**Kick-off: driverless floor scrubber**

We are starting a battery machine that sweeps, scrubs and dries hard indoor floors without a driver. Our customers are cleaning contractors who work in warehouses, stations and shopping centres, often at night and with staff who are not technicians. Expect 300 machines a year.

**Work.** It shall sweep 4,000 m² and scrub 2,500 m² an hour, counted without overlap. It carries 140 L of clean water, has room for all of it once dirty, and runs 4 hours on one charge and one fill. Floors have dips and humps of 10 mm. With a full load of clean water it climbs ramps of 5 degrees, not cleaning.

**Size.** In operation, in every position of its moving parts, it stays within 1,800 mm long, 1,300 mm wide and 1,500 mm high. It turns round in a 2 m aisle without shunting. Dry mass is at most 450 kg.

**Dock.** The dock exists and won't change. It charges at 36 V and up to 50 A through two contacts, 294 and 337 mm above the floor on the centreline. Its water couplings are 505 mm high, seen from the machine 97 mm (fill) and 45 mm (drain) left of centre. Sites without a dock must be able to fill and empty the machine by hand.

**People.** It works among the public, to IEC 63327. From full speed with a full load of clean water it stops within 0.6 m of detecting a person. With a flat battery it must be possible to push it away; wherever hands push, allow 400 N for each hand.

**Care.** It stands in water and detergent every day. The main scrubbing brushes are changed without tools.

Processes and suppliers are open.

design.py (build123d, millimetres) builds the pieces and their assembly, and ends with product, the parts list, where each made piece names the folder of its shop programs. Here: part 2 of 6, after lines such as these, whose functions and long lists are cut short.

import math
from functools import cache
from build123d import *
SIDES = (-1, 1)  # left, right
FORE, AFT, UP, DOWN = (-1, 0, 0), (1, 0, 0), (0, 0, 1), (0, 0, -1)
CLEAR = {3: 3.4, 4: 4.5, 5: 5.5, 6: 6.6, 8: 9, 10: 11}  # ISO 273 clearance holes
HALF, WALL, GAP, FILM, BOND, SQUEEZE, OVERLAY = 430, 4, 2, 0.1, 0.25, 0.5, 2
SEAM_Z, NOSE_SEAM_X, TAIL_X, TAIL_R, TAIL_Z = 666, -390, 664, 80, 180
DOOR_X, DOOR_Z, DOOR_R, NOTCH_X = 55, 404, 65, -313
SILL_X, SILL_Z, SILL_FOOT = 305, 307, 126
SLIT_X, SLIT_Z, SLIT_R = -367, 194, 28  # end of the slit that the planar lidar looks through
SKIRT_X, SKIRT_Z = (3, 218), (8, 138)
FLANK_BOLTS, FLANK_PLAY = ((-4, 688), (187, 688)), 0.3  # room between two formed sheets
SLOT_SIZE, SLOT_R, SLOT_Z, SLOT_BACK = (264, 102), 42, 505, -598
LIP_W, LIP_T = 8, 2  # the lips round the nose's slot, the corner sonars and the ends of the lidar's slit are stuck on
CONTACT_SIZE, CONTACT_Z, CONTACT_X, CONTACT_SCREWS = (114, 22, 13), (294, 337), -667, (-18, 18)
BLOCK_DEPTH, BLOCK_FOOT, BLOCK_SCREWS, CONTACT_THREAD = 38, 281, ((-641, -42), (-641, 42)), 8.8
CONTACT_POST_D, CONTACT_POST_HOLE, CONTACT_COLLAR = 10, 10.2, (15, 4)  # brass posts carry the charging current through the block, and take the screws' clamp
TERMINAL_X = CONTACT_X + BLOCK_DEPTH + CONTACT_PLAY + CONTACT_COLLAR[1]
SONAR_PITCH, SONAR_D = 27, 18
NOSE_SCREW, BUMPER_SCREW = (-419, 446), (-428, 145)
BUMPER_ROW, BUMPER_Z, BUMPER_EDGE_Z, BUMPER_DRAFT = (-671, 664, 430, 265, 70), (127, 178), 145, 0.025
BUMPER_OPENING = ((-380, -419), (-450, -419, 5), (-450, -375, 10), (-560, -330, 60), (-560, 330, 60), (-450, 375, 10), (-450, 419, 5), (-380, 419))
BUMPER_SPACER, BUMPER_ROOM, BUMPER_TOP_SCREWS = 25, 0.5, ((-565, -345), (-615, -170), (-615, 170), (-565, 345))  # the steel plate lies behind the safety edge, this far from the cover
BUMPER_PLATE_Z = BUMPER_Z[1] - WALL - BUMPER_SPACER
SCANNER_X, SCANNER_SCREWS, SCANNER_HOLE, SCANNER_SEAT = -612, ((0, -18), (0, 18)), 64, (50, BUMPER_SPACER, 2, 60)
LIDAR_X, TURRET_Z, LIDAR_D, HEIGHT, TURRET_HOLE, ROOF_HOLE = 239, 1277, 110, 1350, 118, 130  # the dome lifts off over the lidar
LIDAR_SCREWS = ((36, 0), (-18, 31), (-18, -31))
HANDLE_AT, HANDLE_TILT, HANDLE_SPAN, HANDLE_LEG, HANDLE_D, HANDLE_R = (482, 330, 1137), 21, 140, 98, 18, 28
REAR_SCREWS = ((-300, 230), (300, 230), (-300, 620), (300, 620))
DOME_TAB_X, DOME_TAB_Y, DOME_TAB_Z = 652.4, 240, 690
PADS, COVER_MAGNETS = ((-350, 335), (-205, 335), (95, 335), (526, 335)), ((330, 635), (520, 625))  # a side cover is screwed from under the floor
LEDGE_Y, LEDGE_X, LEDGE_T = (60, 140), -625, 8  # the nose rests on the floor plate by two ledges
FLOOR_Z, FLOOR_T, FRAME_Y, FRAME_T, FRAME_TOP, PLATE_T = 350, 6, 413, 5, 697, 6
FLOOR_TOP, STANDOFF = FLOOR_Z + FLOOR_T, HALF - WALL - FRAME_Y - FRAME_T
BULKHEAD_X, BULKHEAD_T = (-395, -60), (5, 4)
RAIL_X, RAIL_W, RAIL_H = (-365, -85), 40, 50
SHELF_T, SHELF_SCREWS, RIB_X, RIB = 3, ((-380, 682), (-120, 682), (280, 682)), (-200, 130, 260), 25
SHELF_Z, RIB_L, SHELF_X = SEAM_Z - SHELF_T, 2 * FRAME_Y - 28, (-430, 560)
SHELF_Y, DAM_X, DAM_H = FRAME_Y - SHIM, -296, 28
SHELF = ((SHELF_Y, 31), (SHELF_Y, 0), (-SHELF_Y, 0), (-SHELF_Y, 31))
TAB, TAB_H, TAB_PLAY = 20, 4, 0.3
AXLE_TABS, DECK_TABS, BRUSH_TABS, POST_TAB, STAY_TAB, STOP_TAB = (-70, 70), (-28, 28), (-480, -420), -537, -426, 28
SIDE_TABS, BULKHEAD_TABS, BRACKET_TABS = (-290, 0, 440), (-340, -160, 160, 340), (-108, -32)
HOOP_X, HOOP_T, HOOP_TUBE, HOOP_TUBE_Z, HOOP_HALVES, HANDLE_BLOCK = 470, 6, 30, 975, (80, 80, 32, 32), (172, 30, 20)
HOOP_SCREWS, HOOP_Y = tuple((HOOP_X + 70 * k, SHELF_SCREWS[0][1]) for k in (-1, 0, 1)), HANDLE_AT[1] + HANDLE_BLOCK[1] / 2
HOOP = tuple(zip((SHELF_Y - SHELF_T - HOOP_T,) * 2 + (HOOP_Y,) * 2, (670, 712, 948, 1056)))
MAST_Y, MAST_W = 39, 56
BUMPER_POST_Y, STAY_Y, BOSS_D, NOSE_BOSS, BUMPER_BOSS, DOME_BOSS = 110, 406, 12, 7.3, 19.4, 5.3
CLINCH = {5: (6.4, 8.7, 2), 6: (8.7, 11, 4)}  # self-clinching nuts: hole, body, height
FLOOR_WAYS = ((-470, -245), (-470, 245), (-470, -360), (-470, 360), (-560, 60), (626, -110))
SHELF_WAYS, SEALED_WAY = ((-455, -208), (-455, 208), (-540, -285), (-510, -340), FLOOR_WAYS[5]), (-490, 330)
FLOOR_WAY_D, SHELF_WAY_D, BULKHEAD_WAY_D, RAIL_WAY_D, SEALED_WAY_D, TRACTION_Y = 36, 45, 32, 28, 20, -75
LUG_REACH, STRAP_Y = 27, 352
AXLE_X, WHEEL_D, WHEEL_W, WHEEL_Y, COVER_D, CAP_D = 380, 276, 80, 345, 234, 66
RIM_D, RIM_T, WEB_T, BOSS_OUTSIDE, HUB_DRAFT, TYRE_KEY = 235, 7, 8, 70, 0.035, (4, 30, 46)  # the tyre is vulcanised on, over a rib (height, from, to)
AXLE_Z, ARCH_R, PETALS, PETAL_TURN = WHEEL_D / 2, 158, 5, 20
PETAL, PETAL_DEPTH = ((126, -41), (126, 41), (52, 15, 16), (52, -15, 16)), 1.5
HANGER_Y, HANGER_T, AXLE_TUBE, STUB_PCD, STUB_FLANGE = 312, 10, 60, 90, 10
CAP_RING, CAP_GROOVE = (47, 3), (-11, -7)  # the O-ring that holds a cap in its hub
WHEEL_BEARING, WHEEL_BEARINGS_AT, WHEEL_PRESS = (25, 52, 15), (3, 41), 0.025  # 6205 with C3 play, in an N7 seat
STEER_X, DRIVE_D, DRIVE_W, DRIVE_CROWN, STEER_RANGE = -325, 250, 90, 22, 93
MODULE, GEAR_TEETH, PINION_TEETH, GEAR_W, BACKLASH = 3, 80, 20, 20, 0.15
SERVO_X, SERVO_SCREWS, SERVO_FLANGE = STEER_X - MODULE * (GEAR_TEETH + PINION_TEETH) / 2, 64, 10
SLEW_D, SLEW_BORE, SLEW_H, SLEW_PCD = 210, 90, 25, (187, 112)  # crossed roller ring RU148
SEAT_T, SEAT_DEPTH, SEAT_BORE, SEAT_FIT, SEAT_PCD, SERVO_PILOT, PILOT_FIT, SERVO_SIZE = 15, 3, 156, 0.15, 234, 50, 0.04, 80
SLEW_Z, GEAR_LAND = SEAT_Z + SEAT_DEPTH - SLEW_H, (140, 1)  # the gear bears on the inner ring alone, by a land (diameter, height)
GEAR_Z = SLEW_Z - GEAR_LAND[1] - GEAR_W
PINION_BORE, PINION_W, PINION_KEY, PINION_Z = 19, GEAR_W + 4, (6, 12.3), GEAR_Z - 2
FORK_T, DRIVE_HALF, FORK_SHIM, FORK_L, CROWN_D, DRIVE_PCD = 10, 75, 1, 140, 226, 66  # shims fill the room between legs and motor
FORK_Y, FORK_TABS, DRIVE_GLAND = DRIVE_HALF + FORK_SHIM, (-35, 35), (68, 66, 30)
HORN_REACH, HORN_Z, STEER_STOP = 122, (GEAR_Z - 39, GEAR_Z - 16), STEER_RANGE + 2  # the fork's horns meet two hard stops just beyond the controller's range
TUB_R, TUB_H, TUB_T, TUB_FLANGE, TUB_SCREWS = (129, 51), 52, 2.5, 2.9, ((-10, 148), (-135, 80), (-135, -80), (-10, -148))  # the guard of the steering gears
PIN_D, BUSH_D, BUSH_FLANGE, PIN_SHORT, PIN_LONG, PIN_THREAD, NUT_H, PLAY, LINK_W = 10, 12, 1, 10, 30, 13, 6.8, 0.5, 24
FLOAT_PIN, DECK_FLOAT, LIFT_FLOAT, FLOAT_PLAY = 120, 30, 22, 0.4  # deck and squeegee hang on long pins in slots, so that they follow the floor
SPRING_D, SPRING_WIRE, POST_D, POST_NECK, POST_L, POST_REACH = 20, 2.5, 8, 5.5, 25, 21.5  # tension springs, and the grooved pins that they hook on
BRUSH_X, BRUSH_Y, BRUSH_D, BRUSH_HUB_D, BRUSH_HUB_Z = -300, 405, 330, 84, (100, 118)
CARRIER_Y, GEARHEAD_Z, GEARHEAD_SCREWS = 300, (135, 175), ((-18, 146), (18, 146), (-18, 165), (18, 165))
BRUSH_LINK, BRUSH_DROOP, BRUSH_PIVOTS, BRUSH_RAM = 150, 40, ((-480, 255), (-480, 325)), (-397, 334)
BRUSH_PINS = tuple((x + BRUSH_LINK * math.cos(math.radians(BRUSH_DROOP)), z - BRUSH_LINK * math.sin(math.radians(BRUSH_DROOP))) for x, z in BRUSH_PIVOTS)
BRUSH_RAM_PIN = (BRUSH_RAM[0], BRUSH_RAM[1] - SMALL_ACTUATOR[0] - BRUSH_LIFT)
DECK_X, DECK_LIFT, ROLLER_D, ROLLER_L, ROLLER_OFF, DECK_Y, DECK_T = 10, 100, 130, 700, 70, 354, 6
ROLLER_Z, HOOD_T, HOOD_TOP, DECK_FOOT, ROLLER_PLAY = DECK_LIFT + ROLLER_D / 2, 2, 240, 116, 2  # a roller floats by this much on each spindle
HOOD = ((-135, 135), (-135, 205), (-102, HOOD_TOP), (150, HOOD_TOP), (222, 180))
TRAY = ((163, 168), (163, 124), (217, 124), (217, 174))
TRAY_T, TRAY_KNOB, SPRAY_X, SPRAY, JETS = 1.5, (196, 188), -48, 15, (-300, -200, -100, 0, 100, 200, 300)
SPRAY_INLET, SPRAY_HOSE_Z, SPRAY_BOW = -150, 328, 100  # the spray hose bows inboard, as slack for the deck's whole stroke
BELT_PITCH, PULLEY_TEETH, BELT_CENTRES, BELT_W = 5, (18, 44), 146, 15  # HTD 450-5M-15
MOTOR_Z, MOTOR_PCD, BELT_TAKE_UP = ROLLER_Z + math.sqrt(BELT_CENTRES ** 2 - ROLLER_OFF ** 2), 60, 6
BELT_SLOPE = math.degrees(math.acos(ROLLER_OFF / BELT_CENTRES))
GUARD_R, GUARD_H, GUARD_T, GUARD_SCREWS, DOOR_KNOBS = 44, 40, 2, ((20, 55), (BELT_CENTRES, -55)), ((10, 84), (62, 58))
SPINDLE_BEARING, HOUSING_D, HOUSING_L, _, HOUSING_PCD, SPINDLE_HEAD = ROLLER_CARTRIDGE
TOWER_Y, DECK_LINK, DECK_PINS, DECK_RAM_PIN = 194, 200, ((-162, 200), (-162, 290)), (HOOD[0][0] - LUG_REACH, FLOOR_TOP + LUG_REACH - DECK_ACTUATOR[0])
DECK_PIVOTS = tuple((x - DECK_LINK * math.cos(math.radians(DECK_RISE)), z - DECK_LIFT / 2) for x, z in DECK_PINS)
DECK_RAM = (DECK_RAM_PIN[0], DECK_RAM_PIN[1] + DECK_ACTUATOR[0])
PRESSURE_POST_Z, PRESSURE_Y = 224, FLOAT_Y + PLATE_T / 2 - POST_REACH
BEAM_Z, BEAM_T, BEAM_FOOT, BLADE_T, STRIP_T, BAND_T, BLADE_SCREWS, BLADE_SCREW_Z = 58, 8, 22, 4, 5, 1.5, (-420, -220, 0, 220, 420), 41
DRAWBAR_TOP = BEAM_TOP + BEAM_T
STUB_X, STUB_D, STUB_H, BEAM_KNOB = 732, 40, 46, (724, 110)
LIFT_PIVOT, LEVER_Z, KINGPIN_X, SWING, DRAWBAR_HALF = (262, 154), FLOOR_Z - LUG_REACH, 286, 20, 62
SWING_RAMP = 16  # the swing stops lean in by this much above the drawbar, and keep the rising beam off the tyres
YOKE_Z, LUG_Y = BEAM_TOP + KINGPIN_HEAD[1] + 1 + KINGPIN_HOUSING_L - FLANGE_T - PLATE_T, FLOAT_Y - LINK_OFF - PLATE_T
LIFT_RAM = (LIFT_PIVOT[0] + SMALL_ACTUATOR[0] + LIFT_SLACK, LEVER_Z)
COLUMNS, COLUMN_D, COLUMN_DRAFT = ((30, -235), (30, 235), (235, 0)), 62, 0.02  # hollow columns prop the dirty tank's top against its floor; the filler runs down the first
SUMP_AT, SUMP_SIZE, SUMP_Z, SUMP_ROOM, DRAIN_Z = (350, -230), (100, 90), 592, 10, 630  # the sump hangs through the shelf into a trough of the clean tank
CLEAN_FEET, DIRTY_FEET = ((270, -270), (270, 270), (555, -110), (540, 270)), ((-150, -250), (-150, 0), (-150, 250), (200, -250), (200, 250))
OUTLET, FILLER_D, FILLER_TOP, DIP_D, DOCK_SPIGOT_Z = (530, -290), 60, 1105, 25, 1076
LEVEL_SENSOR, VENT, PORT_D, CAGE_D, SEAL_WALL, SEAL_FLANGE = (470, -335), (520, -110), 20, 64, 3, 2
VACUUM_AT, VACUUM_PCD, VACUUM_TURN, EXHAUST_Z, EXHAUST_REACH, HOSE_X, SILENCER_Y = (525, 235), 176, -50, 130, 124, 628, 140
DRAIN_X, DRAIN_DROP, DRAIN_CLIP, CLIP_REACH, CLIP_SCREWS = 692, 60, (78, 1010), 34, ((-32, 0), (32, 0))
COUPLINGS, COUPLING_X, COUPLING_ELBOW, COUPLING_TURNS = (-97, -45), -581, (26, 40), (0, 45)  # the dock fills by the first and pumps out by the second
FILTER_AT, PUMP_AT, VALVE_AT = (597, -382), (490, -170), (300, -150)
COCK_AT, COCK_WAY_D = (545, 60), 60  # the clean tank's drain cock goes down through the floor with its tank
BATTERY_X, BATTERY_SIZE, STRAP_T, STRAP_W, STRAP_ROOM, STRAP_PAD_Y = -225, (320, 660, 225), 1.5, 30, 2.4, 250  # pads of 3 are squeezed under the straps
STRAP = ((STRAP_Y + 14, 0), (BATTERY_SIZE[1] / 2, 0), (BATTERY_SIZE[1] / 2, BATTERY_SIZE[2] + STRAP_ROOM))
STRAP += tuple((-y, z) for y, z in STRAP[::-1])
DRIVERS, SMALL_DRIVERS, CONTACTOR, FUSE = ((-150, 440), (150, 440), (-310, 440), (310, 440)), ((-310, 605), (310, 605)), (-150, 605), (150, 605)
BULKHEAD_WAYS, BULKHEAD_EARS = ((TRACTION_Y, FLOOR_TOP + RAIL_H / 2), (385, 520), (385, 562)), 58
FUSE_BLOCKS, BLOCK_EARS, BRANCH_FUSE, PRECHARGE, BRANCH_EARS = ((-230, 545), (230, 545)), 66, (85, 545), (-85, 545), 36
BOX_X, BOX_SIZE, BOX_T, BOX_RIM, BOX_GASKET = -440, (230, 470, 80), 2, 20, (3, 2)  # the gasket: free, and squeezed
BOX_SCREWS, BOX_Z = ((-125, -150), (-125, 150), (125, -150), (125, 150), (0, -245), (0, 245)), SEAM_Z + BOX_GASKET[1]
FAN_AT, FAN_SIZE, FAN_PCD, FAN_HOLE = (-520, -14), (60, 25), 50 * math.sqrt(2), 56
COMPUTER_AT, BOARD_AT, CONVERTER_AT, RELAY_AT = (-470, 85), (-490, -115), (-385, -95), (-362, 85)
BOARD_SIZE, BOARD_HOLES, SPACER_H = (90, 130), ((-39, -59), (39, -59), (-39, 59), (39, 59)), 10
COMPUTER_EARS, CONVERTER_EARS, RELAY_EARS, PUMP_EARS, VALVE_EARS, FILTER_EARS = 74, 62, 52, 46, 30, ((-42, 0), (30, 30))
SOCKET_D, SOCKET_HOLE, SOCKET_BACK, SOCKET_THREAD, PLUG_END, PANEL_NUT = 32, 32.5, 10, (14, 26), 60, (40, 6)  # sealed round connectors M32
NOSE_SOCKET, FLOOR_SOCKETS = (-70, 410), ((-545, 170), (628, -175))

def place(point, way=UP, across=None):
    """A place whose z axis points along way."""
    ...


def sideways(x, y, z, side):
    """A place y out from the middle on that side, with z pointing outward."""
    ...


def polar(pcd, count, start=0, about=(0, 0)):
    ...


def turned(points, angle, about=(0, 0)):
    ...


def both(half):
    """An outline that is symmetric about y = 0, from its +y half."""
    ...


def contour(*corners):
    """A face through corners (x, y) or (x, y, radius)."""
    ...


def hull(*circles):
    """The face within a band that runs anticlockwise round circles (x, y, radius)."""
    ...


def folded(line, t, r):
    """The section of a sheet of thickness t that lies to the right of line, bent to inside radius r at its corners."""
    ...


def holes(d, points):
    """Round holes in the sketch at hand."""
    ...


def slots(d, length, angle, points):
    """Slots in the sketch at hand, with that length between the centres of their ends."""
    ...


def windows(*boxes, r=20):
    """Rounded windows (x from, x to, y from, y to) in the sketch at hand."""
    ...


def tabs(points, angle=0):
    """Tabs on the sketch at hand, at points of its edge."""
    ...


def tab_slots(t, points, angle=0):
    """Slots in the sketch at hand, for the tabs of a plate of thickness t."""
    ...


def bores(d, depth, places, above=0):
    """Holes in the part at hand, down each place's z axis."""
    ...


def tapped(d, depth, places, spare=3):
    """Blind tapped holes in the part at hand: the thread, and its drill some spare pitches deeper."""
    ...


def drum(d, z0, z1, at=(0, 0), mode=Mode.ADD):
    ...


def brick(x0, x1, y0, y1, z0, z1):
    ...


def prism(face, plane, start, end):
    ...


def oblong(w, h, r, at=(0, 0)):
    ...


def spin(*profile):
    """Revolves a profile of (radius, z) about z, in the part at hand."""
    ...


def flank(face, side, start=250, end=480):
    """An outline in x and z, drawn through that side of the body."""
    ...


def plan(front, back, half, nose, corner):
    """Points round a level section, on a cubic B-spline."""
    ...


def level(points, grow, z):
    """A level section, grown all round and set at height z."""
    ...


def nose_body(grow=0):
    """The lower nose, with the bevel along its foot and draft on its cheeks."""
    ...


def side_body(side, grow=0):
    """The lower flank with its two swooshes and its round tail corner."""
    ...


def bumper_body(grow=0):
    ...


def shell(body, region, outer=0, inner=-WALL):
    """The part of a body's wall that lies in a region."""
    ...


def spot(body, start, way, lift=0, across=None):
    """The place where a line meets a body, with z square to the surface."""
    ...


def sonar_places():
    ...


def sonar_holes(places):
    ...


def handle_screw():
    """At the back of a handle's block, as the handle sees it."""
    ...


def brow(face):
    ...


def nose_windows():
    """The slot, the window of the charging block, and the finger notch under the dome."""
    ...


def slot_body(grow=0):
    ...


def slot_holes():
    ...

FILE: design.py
def make_slot_liner():
    with BuildPart() as p:
        add(brow(oblong(SLOT_SIZE[0] + 30, SLOT_SIZE[1] + 30, 0, (0, SLOT_Z))))
        add(nose_body(-WALL - FILM - 3), mode=Mode.SUBTRACT)
        add(slot_body(3))
        add(nose_body(-WALL - FILM), mode=Mode.INTERSECT)
        add(slot_body(), mode=Mode.SUBTRACT)
        for d, depth, places in slot_holes():
            bores(d, depth, places)
    return p.part


def make_slot_lip():
    with BuildPart() as p:
        outline = oblong(*(size + 2 * LIP_W for size in SLOT_SIZE), SLOT_R + LIP_W, (0, SLOT_Z))
        add(shell(nose_body, brow(outline - nose_windows()[0]), LIP_T + FILM, FILM))
    return p.part


def bumper_opening():
    return contour(*BUMPER_OPENING)


def edge_lead():
    return spot(bumper_body(), (-800, 200, BUMPER_PLATE_Z + 5), AFT)


def bumper_holes():
    return [(SCANNER_HOLE, [Pos(SCANNER_X, 0, BUMPER_Z[1])]), (6, [edge_lead()]),
            (CLEAR[5], [*(sideways(BUMPER_SCREW[0], HALF, BUMPER_SCREW[1], side) for side in SIDES), *(Pos(x, y, BUMPER_Z[1]) for x, y in BUMPER_TOP_SCREWS)])]


def make_bumper_cover():
    with BuildPart() as p:
        add(shell(bumper_body, brick(-700, NOSE_SEAM_X - GAP / 2, -450, 450, BUMPER_Z[0], BUMPER_Z[1] + 10)))
        add(prism(bumper_opening(), Plane.XY, BUMPER_Z[1] - 12, BUMPER_Z[1] + 1), mode=Mode.SUBTRACT)
        for d, places in bumper_holes():
            bores(d, 8, places, 2)
    return p.part


def side_outline():
    front, door, top = NOSE_SEAM_X + GAP / 2, DOOR_X + GAP, SEAM_Z - 1
    with BuildSketch() as s:
        add(contour((front, SILL_Z + 1), (SILL_X + 1, SILL_Z + 1, 8), (SILL_X + 1, TAIL_Z), (700, TAIL_Z), (700, top), (door, top),
                    (door, DOOR_Z - GAP, DOOR_R + GAP), (front, DOOR_Z - GAP)))
        holes(2 * ARCH_R, [(AXLE_X, AXLE_Z)])
        holes(64, [(NOTCH_X, DOOR_Z + 14)])
    return s.face()


def door_outline():
    front = NOSE_SEAM_X + GAP / 2
    return contour((front, DOOR_Z), (DOOR_X, DOOR_Z, DOOR_R), (DOOR_X, SEAM_Z - 1), (front, SEAM_Z - 1))


def sill_outline():
    front = NOSE_SEAM_X + GAP / 2
    with BuildSketch() as s:
        add(contour((front, SILL_FOOT), (-326, SILL_FOOT), (-314, 150, 12), (-188, 150, 60), (-140, SILL_FOOT, 60), (SILL_X - 1, SILL_FOOT),
                    (SILL_X - 1, SILL_Z - 1, 6), (front, SILL_Z - 1)))
        holes(2 * ARCH_R - 20, [(AXLE_X, AXLE_Z)])
        with Locations((SLIT_X - 50, SLIT_Z)):
            SlotCenterToCenter(100, 2 * SLIT_R, mode=Mode.SUBTRACT)
    return s.face()


def side_piece(outline, side):
    with BuildPart() as p:
        add(shell(lambda grow: side_body(side, grow), flank(outline, side, HALF - TAIL_R + 14)))
    return p.part


def make_side_cover(side):
    return side_piece(side_outline(), side)


def make_door(side):
    return side_piece(door_outline(), side)


def make_sill(side):
    return side_piece(sill_outline(), side)


def make_slit_lip():
    """Round the end of the slit; x points aft and z outward."""
    reach = SLIT_X - NOSE_SEAM_X - GAP / 2
    with BuildPart() as p:
        with BuildSketch():
            for r, mode in ((SLIT_R + LIP_W, Mode.ADD), (SLIT_R, Mode.SUBTRACT)):
                Circle(r, mode=mode)
                Rectangle(2 * r, 2 * r, align=(Align.MAX, Align.CENTER), mode=mode)
            add(oblong(100, 100, 0, (50 - reach, 0)), mode=Mode.INTERSECT)
        extrude(amount=LIP_T)
        fillet(p.faces().sort_by(Axis.Z)[-1].edges(), 0.9 * LIP_T)
    return p.part


def make_skirt():
    with BuildPart() as p:
        with BuildSketch(Plane.XZ):
            add(contour((SKIRT_X[0], SKIRT_Z[0], 12), (SKIRT_X[1], SKIRT_Z[0], 12), (SKIRT_X[1], SKIRT_Z[1], 3), (SKIRT_X[0], SKIRT_Z[1], 3)))
        extrude(amount=2, both=True)
    return p.part


def make_rear_panel():
    with BuildPart() as p:
        with BuildSketch(Plane.YZ):
            add(oblong(2 * (HALF - TAIL_R + 12), SEAM_Z - 1 - TAIL_Z, 2, (0, (SEAM_Z - 1 + TAIL_Z) / 2)))
            add(contour((170, 150), (44, 330, 100), (44, 470, 40), (-44, 470, 40), (-44, 330, 100), (-170, 150)), mode=Mode.SUBTRACT)  # the suction hose rises and swings here
            holes(CLEAR[5], REAR_SCREWS)
            holes(SONAR_D, [(at.position.Y, at.position.Z) for at in sonar_holes(sonar_places()[6:])])
            windows((SUMP_AT[1] - STUB_D / 2 - 2, SUMP_AT[1] + STUB_D / 2 + 2, DRAIN_Z - DRAIN_DROP - 2, DRAIN_Z + STUB_D / 2 + 2), r=4)  # passes over the drain's elbow
        extrude(amount=WALL)
    return p.part


@cache
def make_pad():
    with BuildPart() as p:
        with BuildSketch():
            RectangleRounded(30, 30, 4)
        extrude(amount=STANDOFF)
        bores(5, STANDOFF, [Pos(0, 0, STANDOFF)])  # for a heat-set insert M4
    return p.part


@cache
def make_nose_ledge():
    middle = FLOOR_TOP + LEDGE_T / 2
    land = (nose_body(-WALL - FILM) & brick(-700, LEDGE_X, *LEDGE_Y, middle, middle + LEDGE_T)).faces().sort_by(Axis.Z)[0]
    with BuildPart() as p:
        extrude(land.moved(Pos(0, 0, -middle)), LEDGE_T / 2, both=True)
    return p.part


def make_contact_block():
    height = FLOOR_Z - BLOCK_FOOT
    with BuildPart() as p:
        with BuildSketch(Plane.YZ):
            with Locations((0, BLOCK_FOOT + height / 2)):
                Rectangle(CONTACT_SIZE[0], height)
            holes(CONTACT_POST_HOLE, [(y, z) for z in CONTACT_Z for y in CONTACT_SCREWS])
        extrude(amount=BLOCK_DEPTH)
        tapped(6, 16, [Pos(x - CONTACT_X, y, FLOOR_Z) for x, y in BLOCK_SCREWS])
    return p.part


def make_contact():
    with BuildPart() as p:
        with BuildSketch():
            RectangleRounded(*CONTACT_SIZE[:2], 3)
        extrude(amount=CONTACT_SIZE[2])
        chamfer(p.edges().group_by(Axis.Z)[-1], 2)
        tapped(5, CONTACT_THREAD, [place((x, 0, 0), DOWN) for x in CONTACT_SCREWS], spare=2)
    return p.part


def contact_post_profiles():
    r, collar, seat, end = CONTACT_POST_D / 2, CONTACT_COLLAR[0] / 2, CONTACT_COLLAR[1], TERMINAL_X - CONTACT_X
    return ((collar - 0.5, 0), (collar, 0.5), (collar, seat), (r, seat), (r, end - 0.5), (r - 0.5, end)), ((CLEAR[5] / 2, 0), (CLEAR[5] / 2, end))


def make_contact_post():
    """Its end bears on the charging contact, and the cable's lug on its collar."""
    return turned_piece(*contact_post_profiles())


# Frame: laser-cut plate and box section, MIG welded and powder coated

def ears(centre, reach):
    return [(centre[0], centre[1] + k * reach) for k in SIDES]


def floor_taps():
    return [*ears(PUMP_AT, PUMP_EARS), *ears(VALVE_AT, VALVE_EARS), *turned(FILTER_EARS, 0, FILTER_AT)]


def steering_stop_place(side):
    return Pos(STEER_X, 0, 0) * Rot(0, 0, -side * STEER_STOP) * Pos(5 - HORN_REACH, 0, 0) * Rot(0, 0, 90 * side)


def floor_slots():
    """Thickness, points and angle of the tabs that stand in the floor."""
    pairs = lambda t, y, xs: (t, [(x, side * y) for side in SIDES for x in xs], 0)
    across = lambda t, x, ys: (t, [(x + t / 2, y) for y in ys], 90)
    stop = lambda side: tuple((steering_stop_place(side) * Pos(FORK_Y + FORK_T + STOP_TAB, 0, 0)).position)[:2]
    return [pairs(HANGER_T, HANGER_Y + HANGER_T / 2, [AXLE_X + x for x in AXLE_TABS]), pairs(PLATE_T, TOWER_Y + PLATE_T / 2, [DECK_PIVOTS[0][0] + x for x in DECK_TABS]),
            pairs(PLATE_T, CARRIER_Y + PLATE_T / 2, BRUSH_TABS), pairs(PLATE_T, BUMPER_POST_Y, [POST_TAB]), pairs(PLATE_T, STAY_Y - PLATE_T / 2, [STAY_TAB]),
            (PLATE_T, [(DECK_RAM[0], (PIN_LONG + PLATE_T) / 2), (LIFT_RAM[0], -(PIN_LONG + PLATE_T) / 2)], 0),
            *((PLATE_T, [stop(side)], side * (90 - STEER_STOP)) for side in SIDES),
            *(across(t, x, BULKHEAD_TABS) for t, x in zip(BULKHEAD_T, BULKHEAD_X)), across(FRAME_T, COUPLING_X - FRAME_T, BRACKET_TABS)]


def make_floor():
    back, servo = TAIL_X - WALL - FRAME_T, SERVO_SIZE / 2 + 2
    with BuildPart() as p:
        with BuildSketch():
            add(contour(*both(((-655, 140, 200), (-610, 310, 150), (-525, 400, 100), (-440, FRAME_Y), (back, FRAME_Y, 70), (back, 40), (602, 40, 20)))))
            tabs([(x, side * FRAME_Y) for side in SIDES for x in SIDE_TABS])
            tabs([(back, y) for y, z in REAR_SCREWS[:2]], 90)
            holes(30, [OUTLET])
            holes(COCK_WAY_D, [COCK_AT])
            holes(FLOOR_WAY_D, [*FLOOR_WAYS, (STEER_X, 0)])
            holes(SOCKET_HOLE, FLOOR_SOCKETS)
            holes(STUB_D + 0.5, [(HOSE_X, SILENCER_Y)])
            holes(15, polar(SLEW_PCD[0], 6, 30, (STEER_X, 0)))  # room for the heads of the ring's screws
            holes(CLEAR[8], [*polar(SEAT_PCD, 6, 30, (STEER_X, 0)), *CLEAN_FEET])
            holes(CLEAR[6], BLOCK_SCREWS)
            holes(5, floor_taps())
            windows((DECK_RAM[0] - 20, DECK_RAM[0] + 20, -40, PIN_LONG / 2), (SERVO_X - servo, SERVO_X + servo, -servo, servo), r=3)
            for t, points, angle in floor_slots():
                tab_slots(t, points, angle)
        extrude(amount=FLOOR_T)
    return p.part


@cache
def make_side_frame():
    with BuildPart() as p:
        with BuildSketch(Plane.XZ):
            add(contour((-440, 250, 8), (-238, 250, 12), (-238, 165, 8), (-192, 165, 8), (-192, 250, 12),  # the rollers come out under this edge
                        (200, 250, 20), (240, 300, 20), (560, 300, 12), (560, FRAME_TOP, 8), (138, FRAME_TOP, 3), (138, 684, 4),
                        (72, 684, 4), (72, FRAME_TOP, 3), (-440, FRAME_TOP, 8)))
            windows((-390, -62, DOOR_Z - 2, 638), r=6)
            windows((60, 290, 410, 610), (360, 490, 410, 610))
            holes(CLEAR[4], PADS)
            holes(CLEAR[6], SHELF_SCREWS + HOOP_SCREWS)
            tab_slots(FLOOR_T, [(x, FLOOR_Z + FLOOR_T / 2) for x in SIDE_TABS])
            holes(CLEAR[5], [NOSE_SCREW])
            holes(32, [DECK_PIVOTS[1], BRUSH_RAM])  # room for the driver
            slots(BOSS_D + 0.4, 20, 90, [(x, z + 9.5) for x, z in FLANK_BOLTS])  # the dome's bosses lean in these
        extrude(amount=FRAME_T / 2, both=True)
    return p.part


def boss_profiles(length):
    return ((BOSS_D / 2, 0), (BOSS_D / 2, length - 0.5), (BOSS_D / 2 - 0.5, length)), ((2.5, 0), (2.5, length))


def make_cover_boss(length):
    return turned_piece(*boss_profiles(length))


def bulkhead_screws():
    units = ((BULKHEAD_EARS, (*DRIVERS, *SMALL_DRIVERS, CONTACTOR, FUSE)), (BLOCK_EARS, FUSE_BLOCKS), (BRANCH_EARS, (BRANCH_FUSE, PRECHARGE)))
    return [(y + k * reach, z) for reach, points in units for y, z in points for k in SIDES]


def make_bulkhead(front):
    with BuildPart() as p:
        with BuildSketch(Plane.YZ):
            add(contour((-FRAME_Y, FLOOR_TOP), (FRAME_Y, FLOOR_TOP), (FRAME_Y, SHELF_Z), (-FRAME_Y, SHELF_Z)))
            tabs([(y, FLOOR_TOP) for y in BULKHEAD_TABS])
            if front:
                holes(BULKHEAD_WAY_D, BULKHEAD_WAYS)
                holes(5, bulkhead_screws())
            else:
                windows((-360, -30, 410, 610), (30, 360, 410, 610), r=40)
        extrude(amount=BULKHEAD_T[not front])
    return p.part


def box_section(w, h, wall, length):
    """Hollow section along y."""
    with BuildPart() as p:
        with BuildSketch(Plane.XZ):
            RectangleRounded(w, h, 2 * wall)
            RectangleRounded(w - 2 * wall, h - 2 * wall, wall, mode=Mode.SUBTRACT)
        extrude(amount=length / 2, both=True)
    return p.part


def make_battery_rail():
    with BuildPart() as p:
        add(box_section(RAIL_W, RAIL_H, 3, 2 * FRAME_Y))
        bores(RAIL_WAY_D, RAIL_W, [place((RAIL_W / 2, TRACTION_Y, 0), AFT)])
        bores(BOSS_D + 0.2, 4, [Pos(0, side * STRAP_Y, RAIL_H / 2) for side in SIDES])
    return p.part


def make_axle_tube():
    return box_section(AXLE_TUBE, AXLE_TUBE, 4, 2 * HANGER_Y)


def make_shelf_rib():
    return box_section(RIB, RIB, 2, RIB_L)


def upright(corners, t=PLATE_T, drilled=(), float_slot=None, tabbed=()):
    """A plate that stands fore and aft, with holes (diameter, points), a slot for a float pin (its length, the way that it runs, the pin's place) and tabs."""
    with BuildPart() as p:
        with BuildSketch(Plane.XZ):
            add(contour(*corners))
            if tabbed:
                tabs(tabbed)
            for d, points in drilled:
                holes(d, points)
            if float_slot:
                length, angle, pin = float_slot
                slots(PIN_D + FLOAT_PLAY, length - FLOAT_PLAY, angle, turned([(length / 2, 0)], angle, pin))
        extrude(amount=t / 2, both=True)
    return p.part


def make_axle_hanger():
    foot = AXLE_Z - 58
    return upright(((AXLE_X - 95, FLOOR_Z), (AXLE_X - 54, foot, 40), (AXLE_X + 54, foot, 40), (AXLE_X + 95, FLOOR_Z)), HANGER_T,
                   [(40.3, [(AXLE_X, AXLE_Z)]), (10, polar(STUB_PCD, 4, 45, (AXLE_X, AXLE_Z))), (70, [(AXLE_X - 10, 265)]), (32, [LIFT_RAM])],
                   tabbed=[(AXLE_X + x, FLOOR_Z) for x in AXLE_TABS])


def make_deck_hanger():
    x, z = DECK_PIVOTS[0]
    return upright(((x - 45, FLOOR_Z), (x - 18, z - 18, 16), (x + 18, z - 18, 16), (x + 45, FLOOR_Z)), drilled=[(8, DECK_PIVOTS)], tabbed=[(x + u, FLOOR_Z) for u in DECK_TABS])


def make_brush_hanger():
    return upright(((-500, FLOOR_Z), (-500, 236, 14), (-460, 236, 14), (-452, 316, 20), (-380, 316, 10), (-380, FLOOR_Z)), drilled=[(8, [*BRUSH_PIVOTS, BRUSH_RAM])],
                   tabbed=[(x, FLOOR_Z) for x in BRUSH_TABS])


def make_squeegee_hanger():
    x, z = LIFT_PIVOT
    return upright(((x - 16, z - 14, 12), (AXLE_X - AXLE_TUBE / 2, z - 14), (AXLE_X - AXLE_TUBE / 2, z + 6), (x - 16, z + 18, 12)), drilled=[(8, [LIFT_PIVOT])])


def make_hanger_web():
    """Between the squeegee's hangers, for a knock from the side."""
    with BuildPart() as p:
        with BuildSketch():
            add(contour(*both(((LIFT_PIVOT[0] + 16, LUG_Y), (AXLE_X - AXLE_TUBE / 2, LUG_Y)))))
        extrude(amount=PLATE_T)
    return p.part


def make_swing_stop():
    """Hangs from the back of the axle tube; x points outward from the middle of the machine."""
    swing = math.radians(SWING)
    edge = (DRAWBAR_HALF + (AXLE_X + AXLE_TUBE / 2 + PLATE_T - KINGPIN_X) * math.sin(swing)) / math.cos(swing)
    foot, knee, top = BEAM_Z - 2, AXLE_Z - 22, AXLE_Z + 20
    return upright(((edge, foot, 3), (edge + 26, foot, 8), (edge + 60, knee), (edge + 60, top, 4), (edge - SWING_RAMP, top, 4), (edge - SWING_RAMP, knee), (edge, DRAWBAR_TOP)))


def make_steering_stop():
    edge = FORK_Y + FORK_T
    return upright(((edge, HORN_Z[0], 3), (edge + 20, HORN_Z[0], 8), (edge + 55, FLOOR_Z), (edge, FLOOR_Z)), tabbed=[(edge + STOP_TAB, FLOOR_Z)])


def make_ram_lug():
    return upright(((-22, 0), (22, 0), (14, LUG_REACH + 15, 14), (-14, LUG_REACH + 15, 14)), drilled=[(8, [(0, LUG_REACH)])], tabbed=[(0, 0)])


def make_bumper_post():
    return upright(((-553, BUMPER_PLATE_Z), (-520, BUMPER_PLATE_Z), (-520, FLOOR_Z), (-620, FLOOR_Z), (-553, 230, 60)), tabbed=[(POST_TAB, z) for z in (BUMPER_PLATE_Z, FLOOR_Z)])


def make_bumper_stay():
    return upright(((-440, 130, 4), (-412, 130, 4), (-412, FLOOR_Z), (-440, FLOOR_Z)), drilled=[(CLEAR[5], [BUMPER_SCREW])], tabbed=[(STAY_TAB, FLOOR_Z)])


def make_bumper_plate():
    """Its edge follows the cover, so that a bump goes straight into the steel."""
    with BuildPart() as p:
        with BuildSketch():
            add(Face(level(plan(*BUMPER_ROW), -WALL - BUMPER_ROOM, 0)))
            add(contour(*both(((-700, HALF + 10), (-440, HALF + 10), (-440, 374), (-555, 326, 60), (-555, 140, 10), (-512, 140, 10)))), mode=Mode.INTERSECT)
            holes(10, turned(SCANNER_SCREWS, 0, (SCANNER_X, 0)))
            holes(5, BUMPER_TOP_SCREWS)
            tab_slots(PLATE_T, [(POST_TAB, side * BUMPER_POST_Y) for side in SIDES])
        extrude(amount=PLATE_T, dir=UP)
    return p.part


def scanner_seat_holes():
    _, h, wall, _ = SCANNER_SEAT
    return [(d, wall, [place((x, y, k * h / 2), (0, 0, k)) for x, y in SCANNER_SCREWS]) for d, k in ((CLEAR[4], 1), (10, -1))]


def make_scanner_seat():
    with BuildPart() as p:
        add(box_section(*SCANNER_SEAT))
        for d, depth, places in scanner_seat_holes():
            bores(d, depth, places)
    return p.part


def make_coupling_bracket():
    """Stands behind the nose's slot, with the dock's two water couplings and the nose's socket."""
    left, right = COUPLINGS[0] - 26, COUPLINGS[1] + 26
    with BuildPart() as p:
        with BuildSketch(Plane.YZ):
            add(contour((left, FLOOR_TOP), (right, FLOOR_TOP), (right, SLOT_Z + 26, 20), (left, SLOT_Z + 26, 20)))
            tabs([(y, FLOOR_TOP) for y in BRACKET_TABS])
            holes(SOCKET_HOLE, [*((y, SLOT_Z) for y in COUPLINGS), NOSE_SOCKET])
            holes(14, bulkhead_screws()[1:2])  # room for the driver
        extrude(amount=FRAME_T)
    return p.part


def make_rear_post():
    with BuildPart() as p:
        with BuildSketch(Plane.YZ):
            add(oblong(50, 450, 6, (0, 425)))
            holes(5, [(0, z) for y, z in REAR_SCREWS if y > 0])
            tab_slots(FLOOR_T, [(0, FLOOR_Z + FLOOR_T / 2)])
        extrude(amount=FRAME_T)
    return p.part

def shelf_nuts():
    """The clinch nuts by their thread: places on the shelf's far face, with z pointing along the screw."""
    units = [*ears(COMPUTER_AT, COMPUTER_EARS), *ears(CONVERTER_AT, CONVERTER_EARS), *ears(RELAY_AT, RELAY_EARS)]
    below = lambda points: [place((x, y, 0), DOWN, AFT) for x, y in points]
    flanges = [sideways(x, SHELF_T - SHELF_Y, z - SHELF_Z, -side) for side in SIDES for x, z in SHELF_SCREWS]
    return {5: below(units + turned(BOX_SCREWS, 0, (BOX_X, 0))), 6: below(polar(VACUUM_PCD, 3, VACUUM_TURN + 60, VACUUM_AT)) + flanges}


def shelf_drillings():
    """For the clinch nuts, for the hoop's screws, and where the dome's screws end."""
    passes = [sideways(x, SHELF_Y, z - SHELF_Z, side) for side in SIDES for x, z in (*HOOP_SCREWS, *((x, z - 1) for x, z in FLANK_BOLTS))]
    return [*((CLINCH[d][0], places) for d, places in shelf_nuts().items()), (CLEAR[6], passes)]


def shelf_taps():
    return [(3, turned(BOARD_HOLES, 0, BOARD_AT)), (4, polar(FAN_PCD, 4, 45, FAN_AT))]


def shelf_holes():
    return [(SHELF_WAY_D, (*SHELF_WAYS, LEVEL_SENSOR, VENT)), (SEALED_WAY_D, [SEALED_WAY]), (FILLER_D + 6, COLUMNS[:1]), (FAN_HOLE, [FAN_AT]), (CLEAR[8], DIRTY_FEET)]


def shelf_windows():
    """For the sump and the exhaust hose."""
    return [oblong(*(size + 2 * SUMP_ROOM for size in SUMP_SIZE), 12, SUMP_AT), oblong(80, 58, 20, (HOSE_X + 8, SILENCER_Y))]


def shelf_face():
    narrow = FRAME_Y - 14
    notch = [(x, DOME_TAB_Y + k * (TAB + TAB_PLAY) / 2) for x, k in ((656, 1), (DOME_TAB_X, 1), (DOME_TAB_X, -1), (656, -1))]
    return contour(*both(((-625, 150, 150), (-590, 310, 100), (-500, narrow, 60), (656, narrow, 66), *notch, (656, 36), (590, 36, 20))))


def make_shelf():
    with BuildPart() as p:
        extrude(shelf_face(), SHELF_T)
        add(prism(folded(SHELF, SHELF_T, SHELF_T), Plane.YZ, *SHELF_X))
        add([prism(window, Plane.XY, 0, SHELF_T) for window in shelf_windows()], mode=Mode.SUBTRACT)
        for d, points in (*shelf_holes(), *shelf_taps()):
            bores(d, SHELF_T, [Pos(x, y, SHELF_T) for x, y in points])
        for d, places in shelf_drillings():
            bores(d, SHELF_T, places)
    return p.part


def make_dam():
    """Keeps what is spilt round the dirty tank from the electrics; it runs off the shelf's back."""
    half = SHELF_Y - SHELF_T - 0.3
    with BuildPart() as p:
        with BuildSketch(Plane.YZ):
            add(contour((-half, 0, SHELF_T), (half, 0, SHELF_T), (half, DAM_H), (-half, DAM_H)))
        extrude(amount=SHELF_T)
    return p.part


def make_hoop_leg():
    """The right one; turned round, it is the left."""
    outline = both([(z, half) for (y, z), half in zip(HOOP, HOOP_HALVES)])
    with BuildPart() as p:
        with BuildSketch(Plane.YZ):
            add(folded(HOOP, HOOP_T, HOOP_T))
        extrude(amount=HOOP_HALVES[0], both=True)
        add(prism(contour(*((x, z) for z, x in outline)), Plane.XZ, -HALF, 0), mode=Mode.INTERSECT)
        bores(6, HOOP_T, hoop_taps())
    return p.part


def hoop_taps():
    return [sideways(x - HOOP_X, HOOP[0][0] + HOOP_T, z, 1) for x, z in HOOP_SCREWS]


def make_hoop_tube():
    return box_section(HOOP_TUBE, HOOP_TUBE, 2, 2 * HOOP_Y)


def handle_block_holes():
    length, _, height = HANDLE_BLOCK
    return [(HANDLE_D + 0.5, height, [Pos(k * HANDLE_SPAN / 2, 0, height - HANDLE_LEG) for k in SIDES]), (CLEAR[8], (length - HANDLE_SPAN) / 2, [handle_screw()])]


def make_handle_block():
    """Takes both legs of a handle; a screw through its back end holds the rear one."""
    with BuildPart() as p:
        with BuildSketch(Plane.XY.offset(-HANDLE_LEG)):
            Rectangle(*HANDLE_BLOCK[:2])
        extrude(amount=HANDLE_BLOCK[2])
        for d, depth, places in handle_block_holes():
            bores(d, depth, places)
    return p.part


def make_mast_plate():
    """It sits on the hoop's tube by a notch, and reaches over the dirty tank."""
    back, seat, top = HOOP_X + HOOP_TUBE / 2, HOOP_TUBE_Z + HOOP_TUBE / 2, TURRET_Z - PLATE_T
    front, near, far = back - HOOP_TUBE, LIDAR_X + MAST_W / 2, LIDAR_X - MAST_W / 2
    return upright(((front - 16, seat - 26, 4), (front, seat - 26), (front, seat), (back, seat), (back, 1090, 60), (410, 1148, 60), (near, 1148, 15), (near, top), (far, top),
                    (far, 1092, 40), (385, 1092, 40), (front - 16, 1050, 40)), tabbed=[(LIDAR_X, top)])


def make_lidar_plate():
    with BuildPart() as p:
        with BuildSketch():
            Circle(LIDAR_D / 2)
            holes(CLEAR[5], LIDAR_SCREWS)
            holes(24, [(0, 0)])
            tab_slots(PLATE_T, [(0, side * (MAST_Y + PLATE_T / 2)) for side in SIDES])
        extrude(amount=PLATE_T)
    return p.part


def make_dome_tab():
    foot = SEAM_Z + 0.72 - DOME_TAB_Z  # it leans with the tail
    with BuildPart() as p:
        with BuildSketch():
            add(contour((-28, foot), (28, foot), (15, 10, 6), (-15, 10, 6)))
            tabs([(0, foot)])
            holes(5, [(0, 0)])
        extrude(amount=FRAME_T)
    return p.part


def make_battery_strap():
    with BuildPart() as p:
        with BuildSketch(Plane.YZ):
            add(folded(STRAP, STRAP_T, 2))
        extrude(amount=STRAP_W / 2, both=True)
        bores(CLEAR[5], STRAP_T, [Pos(0, side * STRAP_Y, STRAP_T) for side in SIDES])
    return p.part


# Rear wheels

def stub_profile():
    bore, _, width = WHEEL_BEARING
    seat = WHEEL_Y - HANGER_Y - HANGER_T + WHEEL_BEARINGS_AT[0]
    end, r = seat + WHEEL_BEARINGS_AT[1] - WHEEL_BEARINGS_AT[0] + width - 0.3, bore / 2
    return ((19.5, -6), (20, -5.5), (20, 0), (56, 0), (56, STUB_FLANGE), (15.5, STUB_FLANGE), (15.5, seat), (r, seat), (r, end - 0.8), (r - 0.8, end))


def make_stub_axle():
    profile = stub_profile()
    with BuildPart() as p:
        spin((0, profile[0][1]), *profile, (0, profile[-1][1]))
        bores(CLEAR[10], STUB_FLANGE, [Pos(x, y, STUB_FLANGE) for x, y in polar(STUB_PCD, 4, 45)])
        tapped(10, 20, [Pos(0, 0, profile[-1][1])])
    return p.part


def hub_profiles():
    """What is turned: the rim with its rib, and the bearings' seats."""
    r, seat, face, (rib, start, end) = RIM_D / 2, (WHEEL_BEARING[1] - WHEEL_PRESS) / 2, WHEEL_W - WALL, TYRE_KEY
    near, far = WHEEL_BEARINGS_AT[0] + WHEEL_BEARING[2], WHEEL_BEARINGS_AT[1]
    return (((r, 0), (r, start - rib), (r + rib, start), (r + rib, end), (r, end + rib), (r, face)),
            ((seat + 1, 0), (seat, 1), (seat, near), (seat - 3, near), (seat - 3, far), (seat, far), (seat, face - 1), (seat + 1, face)))


def hub_hollow(below=0):
    """The room between boss and rim, as it is cast."""
    top, inner, outer = WHEEL_W - WALL - WEB_T, BOSS_OUTSIDE / 2, RIM_D / 2 - RIM_T
    return Solid.revolve(Plane.XZ * contour((inner - HUB_DRAFT * below, -below), (outer + HUB_DRAFT * below, -below), (outer - HUB_DRAFT * top, top, 8), (inner + HUB_DRAFT * top, top, 8)), 360, Axis.Z)


def turned_piece(outside, inside):
    with BuildPart() as p:
        spin(*outside, *inside[::-1])
    return p.part


def spacer_profiles(bearing, seats):
    return [((d / 2, 0), (d / 2, seats[1] - seats[0] - bearing[2])) for d in (bearing[0] + 5, bearing[0] + 0.2)]


def make_spacer(bearing, seats):
    """The sleeve between the inner rings of a pair of bearings."""
    return turned_piece(*spacer_profiles(bearing, seats))


def make_wheel_hub():
    with BuildPart() as p:
        add(turned_piece(*hub_profiles()))
        add(hub_hollow(), mode=Mode.SUBTRACT)
    return p.part


def make_tyre():
    with BuildPart() as p:
        spin((WHEEL_D / 2, 0, 4), (WHEEL_D / 2, WHEEL_W, 4), (RIM_D / 2, WHEEL_W), *hub_profiles()[0][-2::-1])
    return p.part


@cache
def make_wheel_cover():
    with BuildPart() as p:
        with BuildSketch():
            Circle(COVER_D / 2)
            holes(WHEEL_BEARING[1] + 0.4, [(0, 0)])
        extrude(amount=WALL)
        with BuildSketch(Plane.XY.offset(WALL)):
            with PolarLocations(0, PETALS):
                add(contour(*PETAL))
        extrude(amount=-PETAL_DEPTH, mode=Mode.SUBTRACT)
    return p.part


def cap_profiles():
    r = WHEEL_BEARING[1] / 2 - 0.2
    return ((r - 1, -16), (r, -15), (r, 0), (CAP_D / 2, 0), (CAP_D / 2, 2), (CAP_D / 2 - 2, 4)), ((20, -16), (20, -2), (0, -2), (0, 4))


def cap_groove():
    """Its floor's radius, and its two walls."""
    return CAP_RING[0] / 2 + 0.05, *CAP_GROOVE


def make_wheel_cap():
    r, z0, z1 = cap_groove()
    with BuildPart() as p:
        add(turned_piece(*cap_profiles()))
        revolve(Plane.XZ * contour((r, z0), (CAP_D, z0), (CAP_D, z1), (r, z1)), Axis.Z, mode=Mode.SUBTRACT)
    return p.part


# Steering

def spur_gear(teeth):
    """The face of an involute gear of 20 degrees, with a tooth on +x."""
    pitch = MODULE * teeth / 2
    base, root, tip, edges = pitch * math.cos(math.radians(20)), pitch - 1.25 * MODULE, pitch + MODULE, []
    involute = lambda r: math.tan(math.acos(min(base / r, 1))) - math.acos(min(base / r, 1))
    half = lambda r: (math.pi * MODULE / 2 - BACKLASH) / (2 * pitch) + involute(pitch) - involute(r)
    at = lambda r, a: Vector(r * math.cos(a), r * math.sin(a))
    for k in range(teeth):
        a, step, low = 2 * math.pi * k / teeth, 2 * math.pi / teeth, root + 0.25 * MODULE
        for way in SIDES:
            edges.append(Edge.make_three_point_arc(*(at(r, a + way * half(r)) for r in (low, pitch, tip))))
            edges.append(Edge.make_line(at(low, a + way * half(low)), at(root, a + way * (half(low) + 0.2 * MODULE / root))))
        edges.append(Edge.make_three_point_arc(at(tip, a - half(tip)), at(tip, a), at(tip, a + half(tip))))
        edges.append(Edge.make_line(at(root, a + half(low) + 0.2 * MODULE / root), at(root, a + step - half(low) - 0.2 * MODULE / root)))
    return Face(Wire(edges))


def gear_profiles():
    tip, pilot, land, high = MODULE * (GEAR_TEETH + 2) / 2, SLEW_BORE / 2 - 0.03, GEAR_LAND[0] / 2, GEAR_W + GEAR_LAND[1]
    return (((tip, 0), (tip, GEAR_W), (land, GEAR_W), (land, high), (pilot, high), (pilot, high + 3.5), (pilot - 0.5, high + 4)),
            ((17, 0), (16, 1), (16, high + 3), (17, high + 4)))


def gear_holes():
    return [Pos(x, y, GEAR_W + GEAR_LAND[1]) for x, y in polar(SLEW_PCD[1], 6, 30)]


def make_steering_gear():
    with BuildPart() as p:
        add(turned_piece(*gear_profiles()))
        add(prism(spur_gear(GEAR_TEETH), Plane.XY, -1, GEAR_W + 6), mode=Mode.INTERSECT)
        bores(CLEAR[8], GEAR_W + GEAR_LAND[1], gear_holes())
    return p.part


def make_pinion():
    with BuildPart() as p:
        add(prism(spur_gear(PINION_TEETH), Plane.XY, 0, PINION_W))
        drum(PINION_BORE, 0, PINION_W, mode=Mode.SUBTRACT)
        add(brick(0, PINION_KEY[1], -PINION_KEY[0] / 2, PINION_KEY[0] / 2, 0, PINION_W), mode=Mode.SUBTRACT)  # DIN 6885 keyway 6 x 6
    return p.part


def make_fork_crown():
    with BuildPart() as p:
        with BuildSketch():
            Circle(CROWN_D / 2)
            holes(60, [(0, 0)])
            holes(CLEAR[8], polar(SLEW_PCD[1], 6, 30))
            tab_slots(FORK_T, [(x, side * (FORK_Y + FORK_T / 2)) for side in SIDES for x in FORK_TABS])
        extrude(amount=FORK_T)
    return p.part


def make_fork_shim():
    with BuildPart() as p:
        with BuildSketch():
            Circle(DRIVE_PCD / 2 + 12)
            holes(CLEAR[8], polar(DRIVE_PCD, 4, 45))
        extrude(amount=FORK_SHIM)
    return p.part


def make_fork_leg():
    top, low, high = (z - DRIVE_D / 2 for z in (GEAR_Z - FORK_T, *HORN_Z))
    corners = ((-FORK_L / 2, top), (-FORK_L / 2, high, 2), (-HORN_REACH, high, 3), (-HORN_REACH, low, 6), (-58, 70, 60), (-42, -46, 38), (42, -46, 38), (FORK_L / 2, top))
    return upright(corners, FORK_T, [(CLEAR[8], polar(DRIVE_PCD, 4, 45))], tabbed=[(x, top) for x in FORK_TABS])


def hollow_on_flange(circles, height, grow, flange):
    """The hollow of a formed guard over circles (x, y, radius), standing on a plate."""
    with BuildPart() as p:
        extrude(Plane.XY.offset(grow) * hull(*((x, y, r + grow) for x, y, r in circles)), height, taper=3)
        fillet(p.edges().group_by(Axis.Z)[-1], 3 + grow)
        box = p.part.bounding_box()
        add(brick(box.min.X - 70, box.max.X + 70, box.min.Y - 70, box.max.Y + 70, -10, flange))
    return p.part


def tub_body(grow):
    return hollow_on_flange(((0, 0, TUB_R[0]), (SERVO_X - STEER_X, 0, TUB_R[1])), TUB_H, grow, grow * TUB_FLANGE / TUB_T)


def tub_outline():
    lobes = [(x, y, 10) for x, y in TUB_SCREWS]
    return hull((0, 0, TUB_R[0] + 8), *lobes[:2], (SERVO_X - STEER_X, 0, TUB_R[1] + 8), *lobes[2:])


def servo_screws():
    return [(SERVO_X - STEER_X + i * SERVO_SCREWS / 2, j * SERVO_SCREWS / 2) for i in SIDES for j in SIDES]


def seat_taps():
    return [(8, polar(SEAT_PCD, 6, 30)), (6, servo_screws()), (5, TUB_SCREWS)]


def seat_blank(pilot):
    """The steering plate's flat, with that hole for the servo."""
    with BuildSketch() as s:
        add(tub_outline())
        holes(SEAT_BORE, [(0, 0)])
        holes(pilot, [(SERVO_X - STEER_X, 0)])
    return s.face()


def make_steering_plate():
    with BuildPart() as p:
        extrude(seat_blank(SERVO_PILOT + PILOT_FIT), SEAT_T, dir=UP)
        drum(SLEW_D + SEAT_FIT, 0, SEAT_DEPTH, mode=Mode.SUBTRACT)
        for d, points in (*seat_taps(), (CLEAR[8], polar(SLEW_PCD[0], 6, 30))):
            bores(d, SEAT_T, [Pos(x, y, SEAT_T) for x, y in points])
    return p.part


def make_gear_guard():
    """Keeps fingers and spray from the steering gears; the fork's crown closes its opening."""
    with BuildPart() as p:
        add(tub_body(TUB_T))
        add(tub_body(0), mode=Mode.SUBTRACT)
        add(prism(tub_outline(), Plane.XY, 0, TUB_H + TUB_T), mode=Mode.INTERSECT)
        bores(CROWN_D + 6, TUB_T, [Pos(0, 0, TUB_H + TUB_T)])
        bores(CLEAR[5], TUB_FLANGE, [Pos(x, y, TUB_FLANGE) for x, y in TUB_SCREWS])
    return p.part


# Links

@cache
def make_link(length):
    with BuildPart() as p:
        with BuildSketch(Plane.XZ):
            with Locations((length / 2, 0)):
                SlotCenterToCenter(length, LINK_W)
            holes(BUSH_D, [(0, 0), (length, 0)])
        extrude(amount=PLATE_T / 2, both=True)
    return p.part


def make_brush_carrier():
    return upright(((-412, 136, 10), (-268, 136, 6), (-268, 178, 6), (-346, 190, 20), (-346, 245, 14), (-382, 245, 14), (-382, 170, 8), (-412, 170, 10)),
                   drilled=[(8, [*BRUSH_PINS, BRUSH_RAM_PIN]), (CLEAR[6], turned(GEARHEAD_SCREWS, 0, (BRUSH_X, 0)))])


# Scrub deck: stainless sheet, TIG welded

def deck_end(side):
    """The outer face of a side plate, at the rollers' height; x points from the driven roller to the other one's door."""
    return Pos(DECK_X, 0, 0) * Rot(0, 0, 90 + 90 * side) * sideways(0, DECK_Y + DECK_T, ROLLER_Z, -1)


def guard_screws():
    return turned(GUARD_SCREWS, BELT_SLOPE, (-ROLLER_OFF, 0))


def deck_plate_taps(side):
    local = [*polar(HOUSING_PCD, 4, 45, (-ROLLER_OFF, 0)), *guard_screws()], turned(DOOR_KNOBS, 0, (ROLLER_OFF, 0))
    fives, sixes = ([(DECK_X - side * x, ROLLER_Z + y) for x, y in points] for points in local)
    return {5: fives, 6: sixes + [TRAY_KNOB] * (side < 0)}


def make_deck_plate(side):
    with BuildPart() as p:
        with BuildSketch(Plane.XZ):
            add(contour((-146, DECK_FOOT + 22, 8), (-124, DECK_FOOT, 8), (226, DECK_FOOT, 4), (226, 200, 20), (150, 262, 30), (82, 274, 20), (60, 346, 36), (-40, 346, 36), (-62, 274, 20), (-146, 250, 30)))
            holes(HOUSING_D + 0.3, [(DECK_X + side * ROLLER_OFF, ROLLER_Z)])
            holes(ROLLER_D + 4, [(DECK_X - side * ROLLER_OFF, ROLLER_Z)])
            for d, points in ((32.3, [(DECK_X, MOTOR_Z)]), (CLEAR[6], polar(MOTOR_PCD, 4, 45, (DECK_X, MOTOR_Z)))):
                slots(d, BELT_TAKE_UP, -side * BELT_SLOPE, points)  # the motor slides to tension its belt
            windows((TRAY[0][0] - TRAY_T - 0.5, TRAY[3][0] + TRAY_T + 0.5, TRAY[1][1] - TRAY_T, TRAY[3][1] + 1), r=2)
            for d, points in deck_plate_taps(side).items():
                holes(d, points)
        extrude(amount=DECK_T / 2, both=True)
    return p.part


def make_hood():
    with BuildPart() as p:
        with BuildSketch(Plane.XZ):
            add(folded(HOOD, HOOD_T, 3))
        extrude(amount=DECK_Y, both=True)
        bores(6, HOOD_T, [Pos(SPRAY_X, y, HOOD_TOP) for y in JETS])
    return p.part


def make_spray_bar():
    with BuildPart() as p:
        add(box_section(SPRAY, SPRAY, 1.5, 2 * DECK_Y))
        bores(1.5, 2, [place((0, y, -SPRAY / 2), DOWN) for y in JETS])
        bores(8, 2, [Pos(0, SPRAY_INLET, SPRAY / 2)])
    return p.part


def make_deck_tower():
    return upright(((-180, 182, 14), (HOOD[0][0], 182), HOOD[1], HOOD[2], (-62, HOOD_TOP), (-146, 308, 16), (-180, 308, 14)), drilled=[(8, DECK_PINS)])


@cache
def make_deck_lug():
    x, z = DECK_RAM_PIN
    foot, top = z - DECK_FLOAT - 12, PRESSURE_POST_Z + 12
    return upright(((x - 16, foot, 12), (x + 16, foot, 8), (HOOD[0][0], HOOD[0][1] + 5), HOOD[1], (x + 13, top, 8), (x - 16, top, 10)),
                   drilled=[(POST_D, [(x, PRESSURE_POST_Z)])], float_slot=(DECK_FLOAT, -90, DECK_RAM_PIN))


def make_roller_door():
    foot = DECK_FOOT - ROLLER_Z
    with BuildPart() as p:
        with BuildSketch():
            add(contour((-72, foot, 4), (74, foot, 4), (76, 68, 14), (20, 98, 14), (-2, 98, 12), (-72, 30, 70)))
            holes(HOUSING_D + 0.3, [(0, 0)])
            holes(5, polar(HOUSING_PCD, 4, 45))
            holes(CLEAR[6], DOOR_KNOBS)
        extrude(amount=DECK_T)
    return p.part


def make_tray():
    with BuildPart() as p:
        with BuildSketch(Plane.XZ):
            add(folded(TRAY, TRAY_T, 2))
        extrude(amount=DECK_Y + DECK_T, both=True)
        bores(4, TRAY_T, [Pos((TRAY[1][0] + TRAY[2][0]) / 2, y, TRAY[1][1]) for y in JETS])
    return p.part


def make_tray_end():
    return upright((TRAY[0], (*TRAY[1], 2.2), (*TRAY[2], 2.2), TRAY[3]), 3)


def make_tray_front():
    return upright(((158, 119, 3), (223, 119, 3), (223, 200, 10), (174, 200, 10), (158, 182, 10)), 3, [(CLEAR[6], [TRAY_KNOB])])


def guard_body(grow):
    return hollow_on_flange([(x, 0, GUARD_R - GUARD_T) for x in (0, BELT_CENTRES)], GUARD_H - GUARD_T, grow, grow)


def guard_outline():
    r, (a, wide), (b, _) = GUARD_R + 5, *GUARD_SCREWS
    return contour((-r, -r, r - 1), (b - 26, -r, 10), (b - 10, -wide - 9, 8), (b + 10, -wide - 9, 8), (b + r, -24, 40), (b + r, r, r - 1), (a + 26, r, 10),
                   (a + 10, wide + 9, 8), (a - 10, wide + 9, 8), (-r, 36, 20))
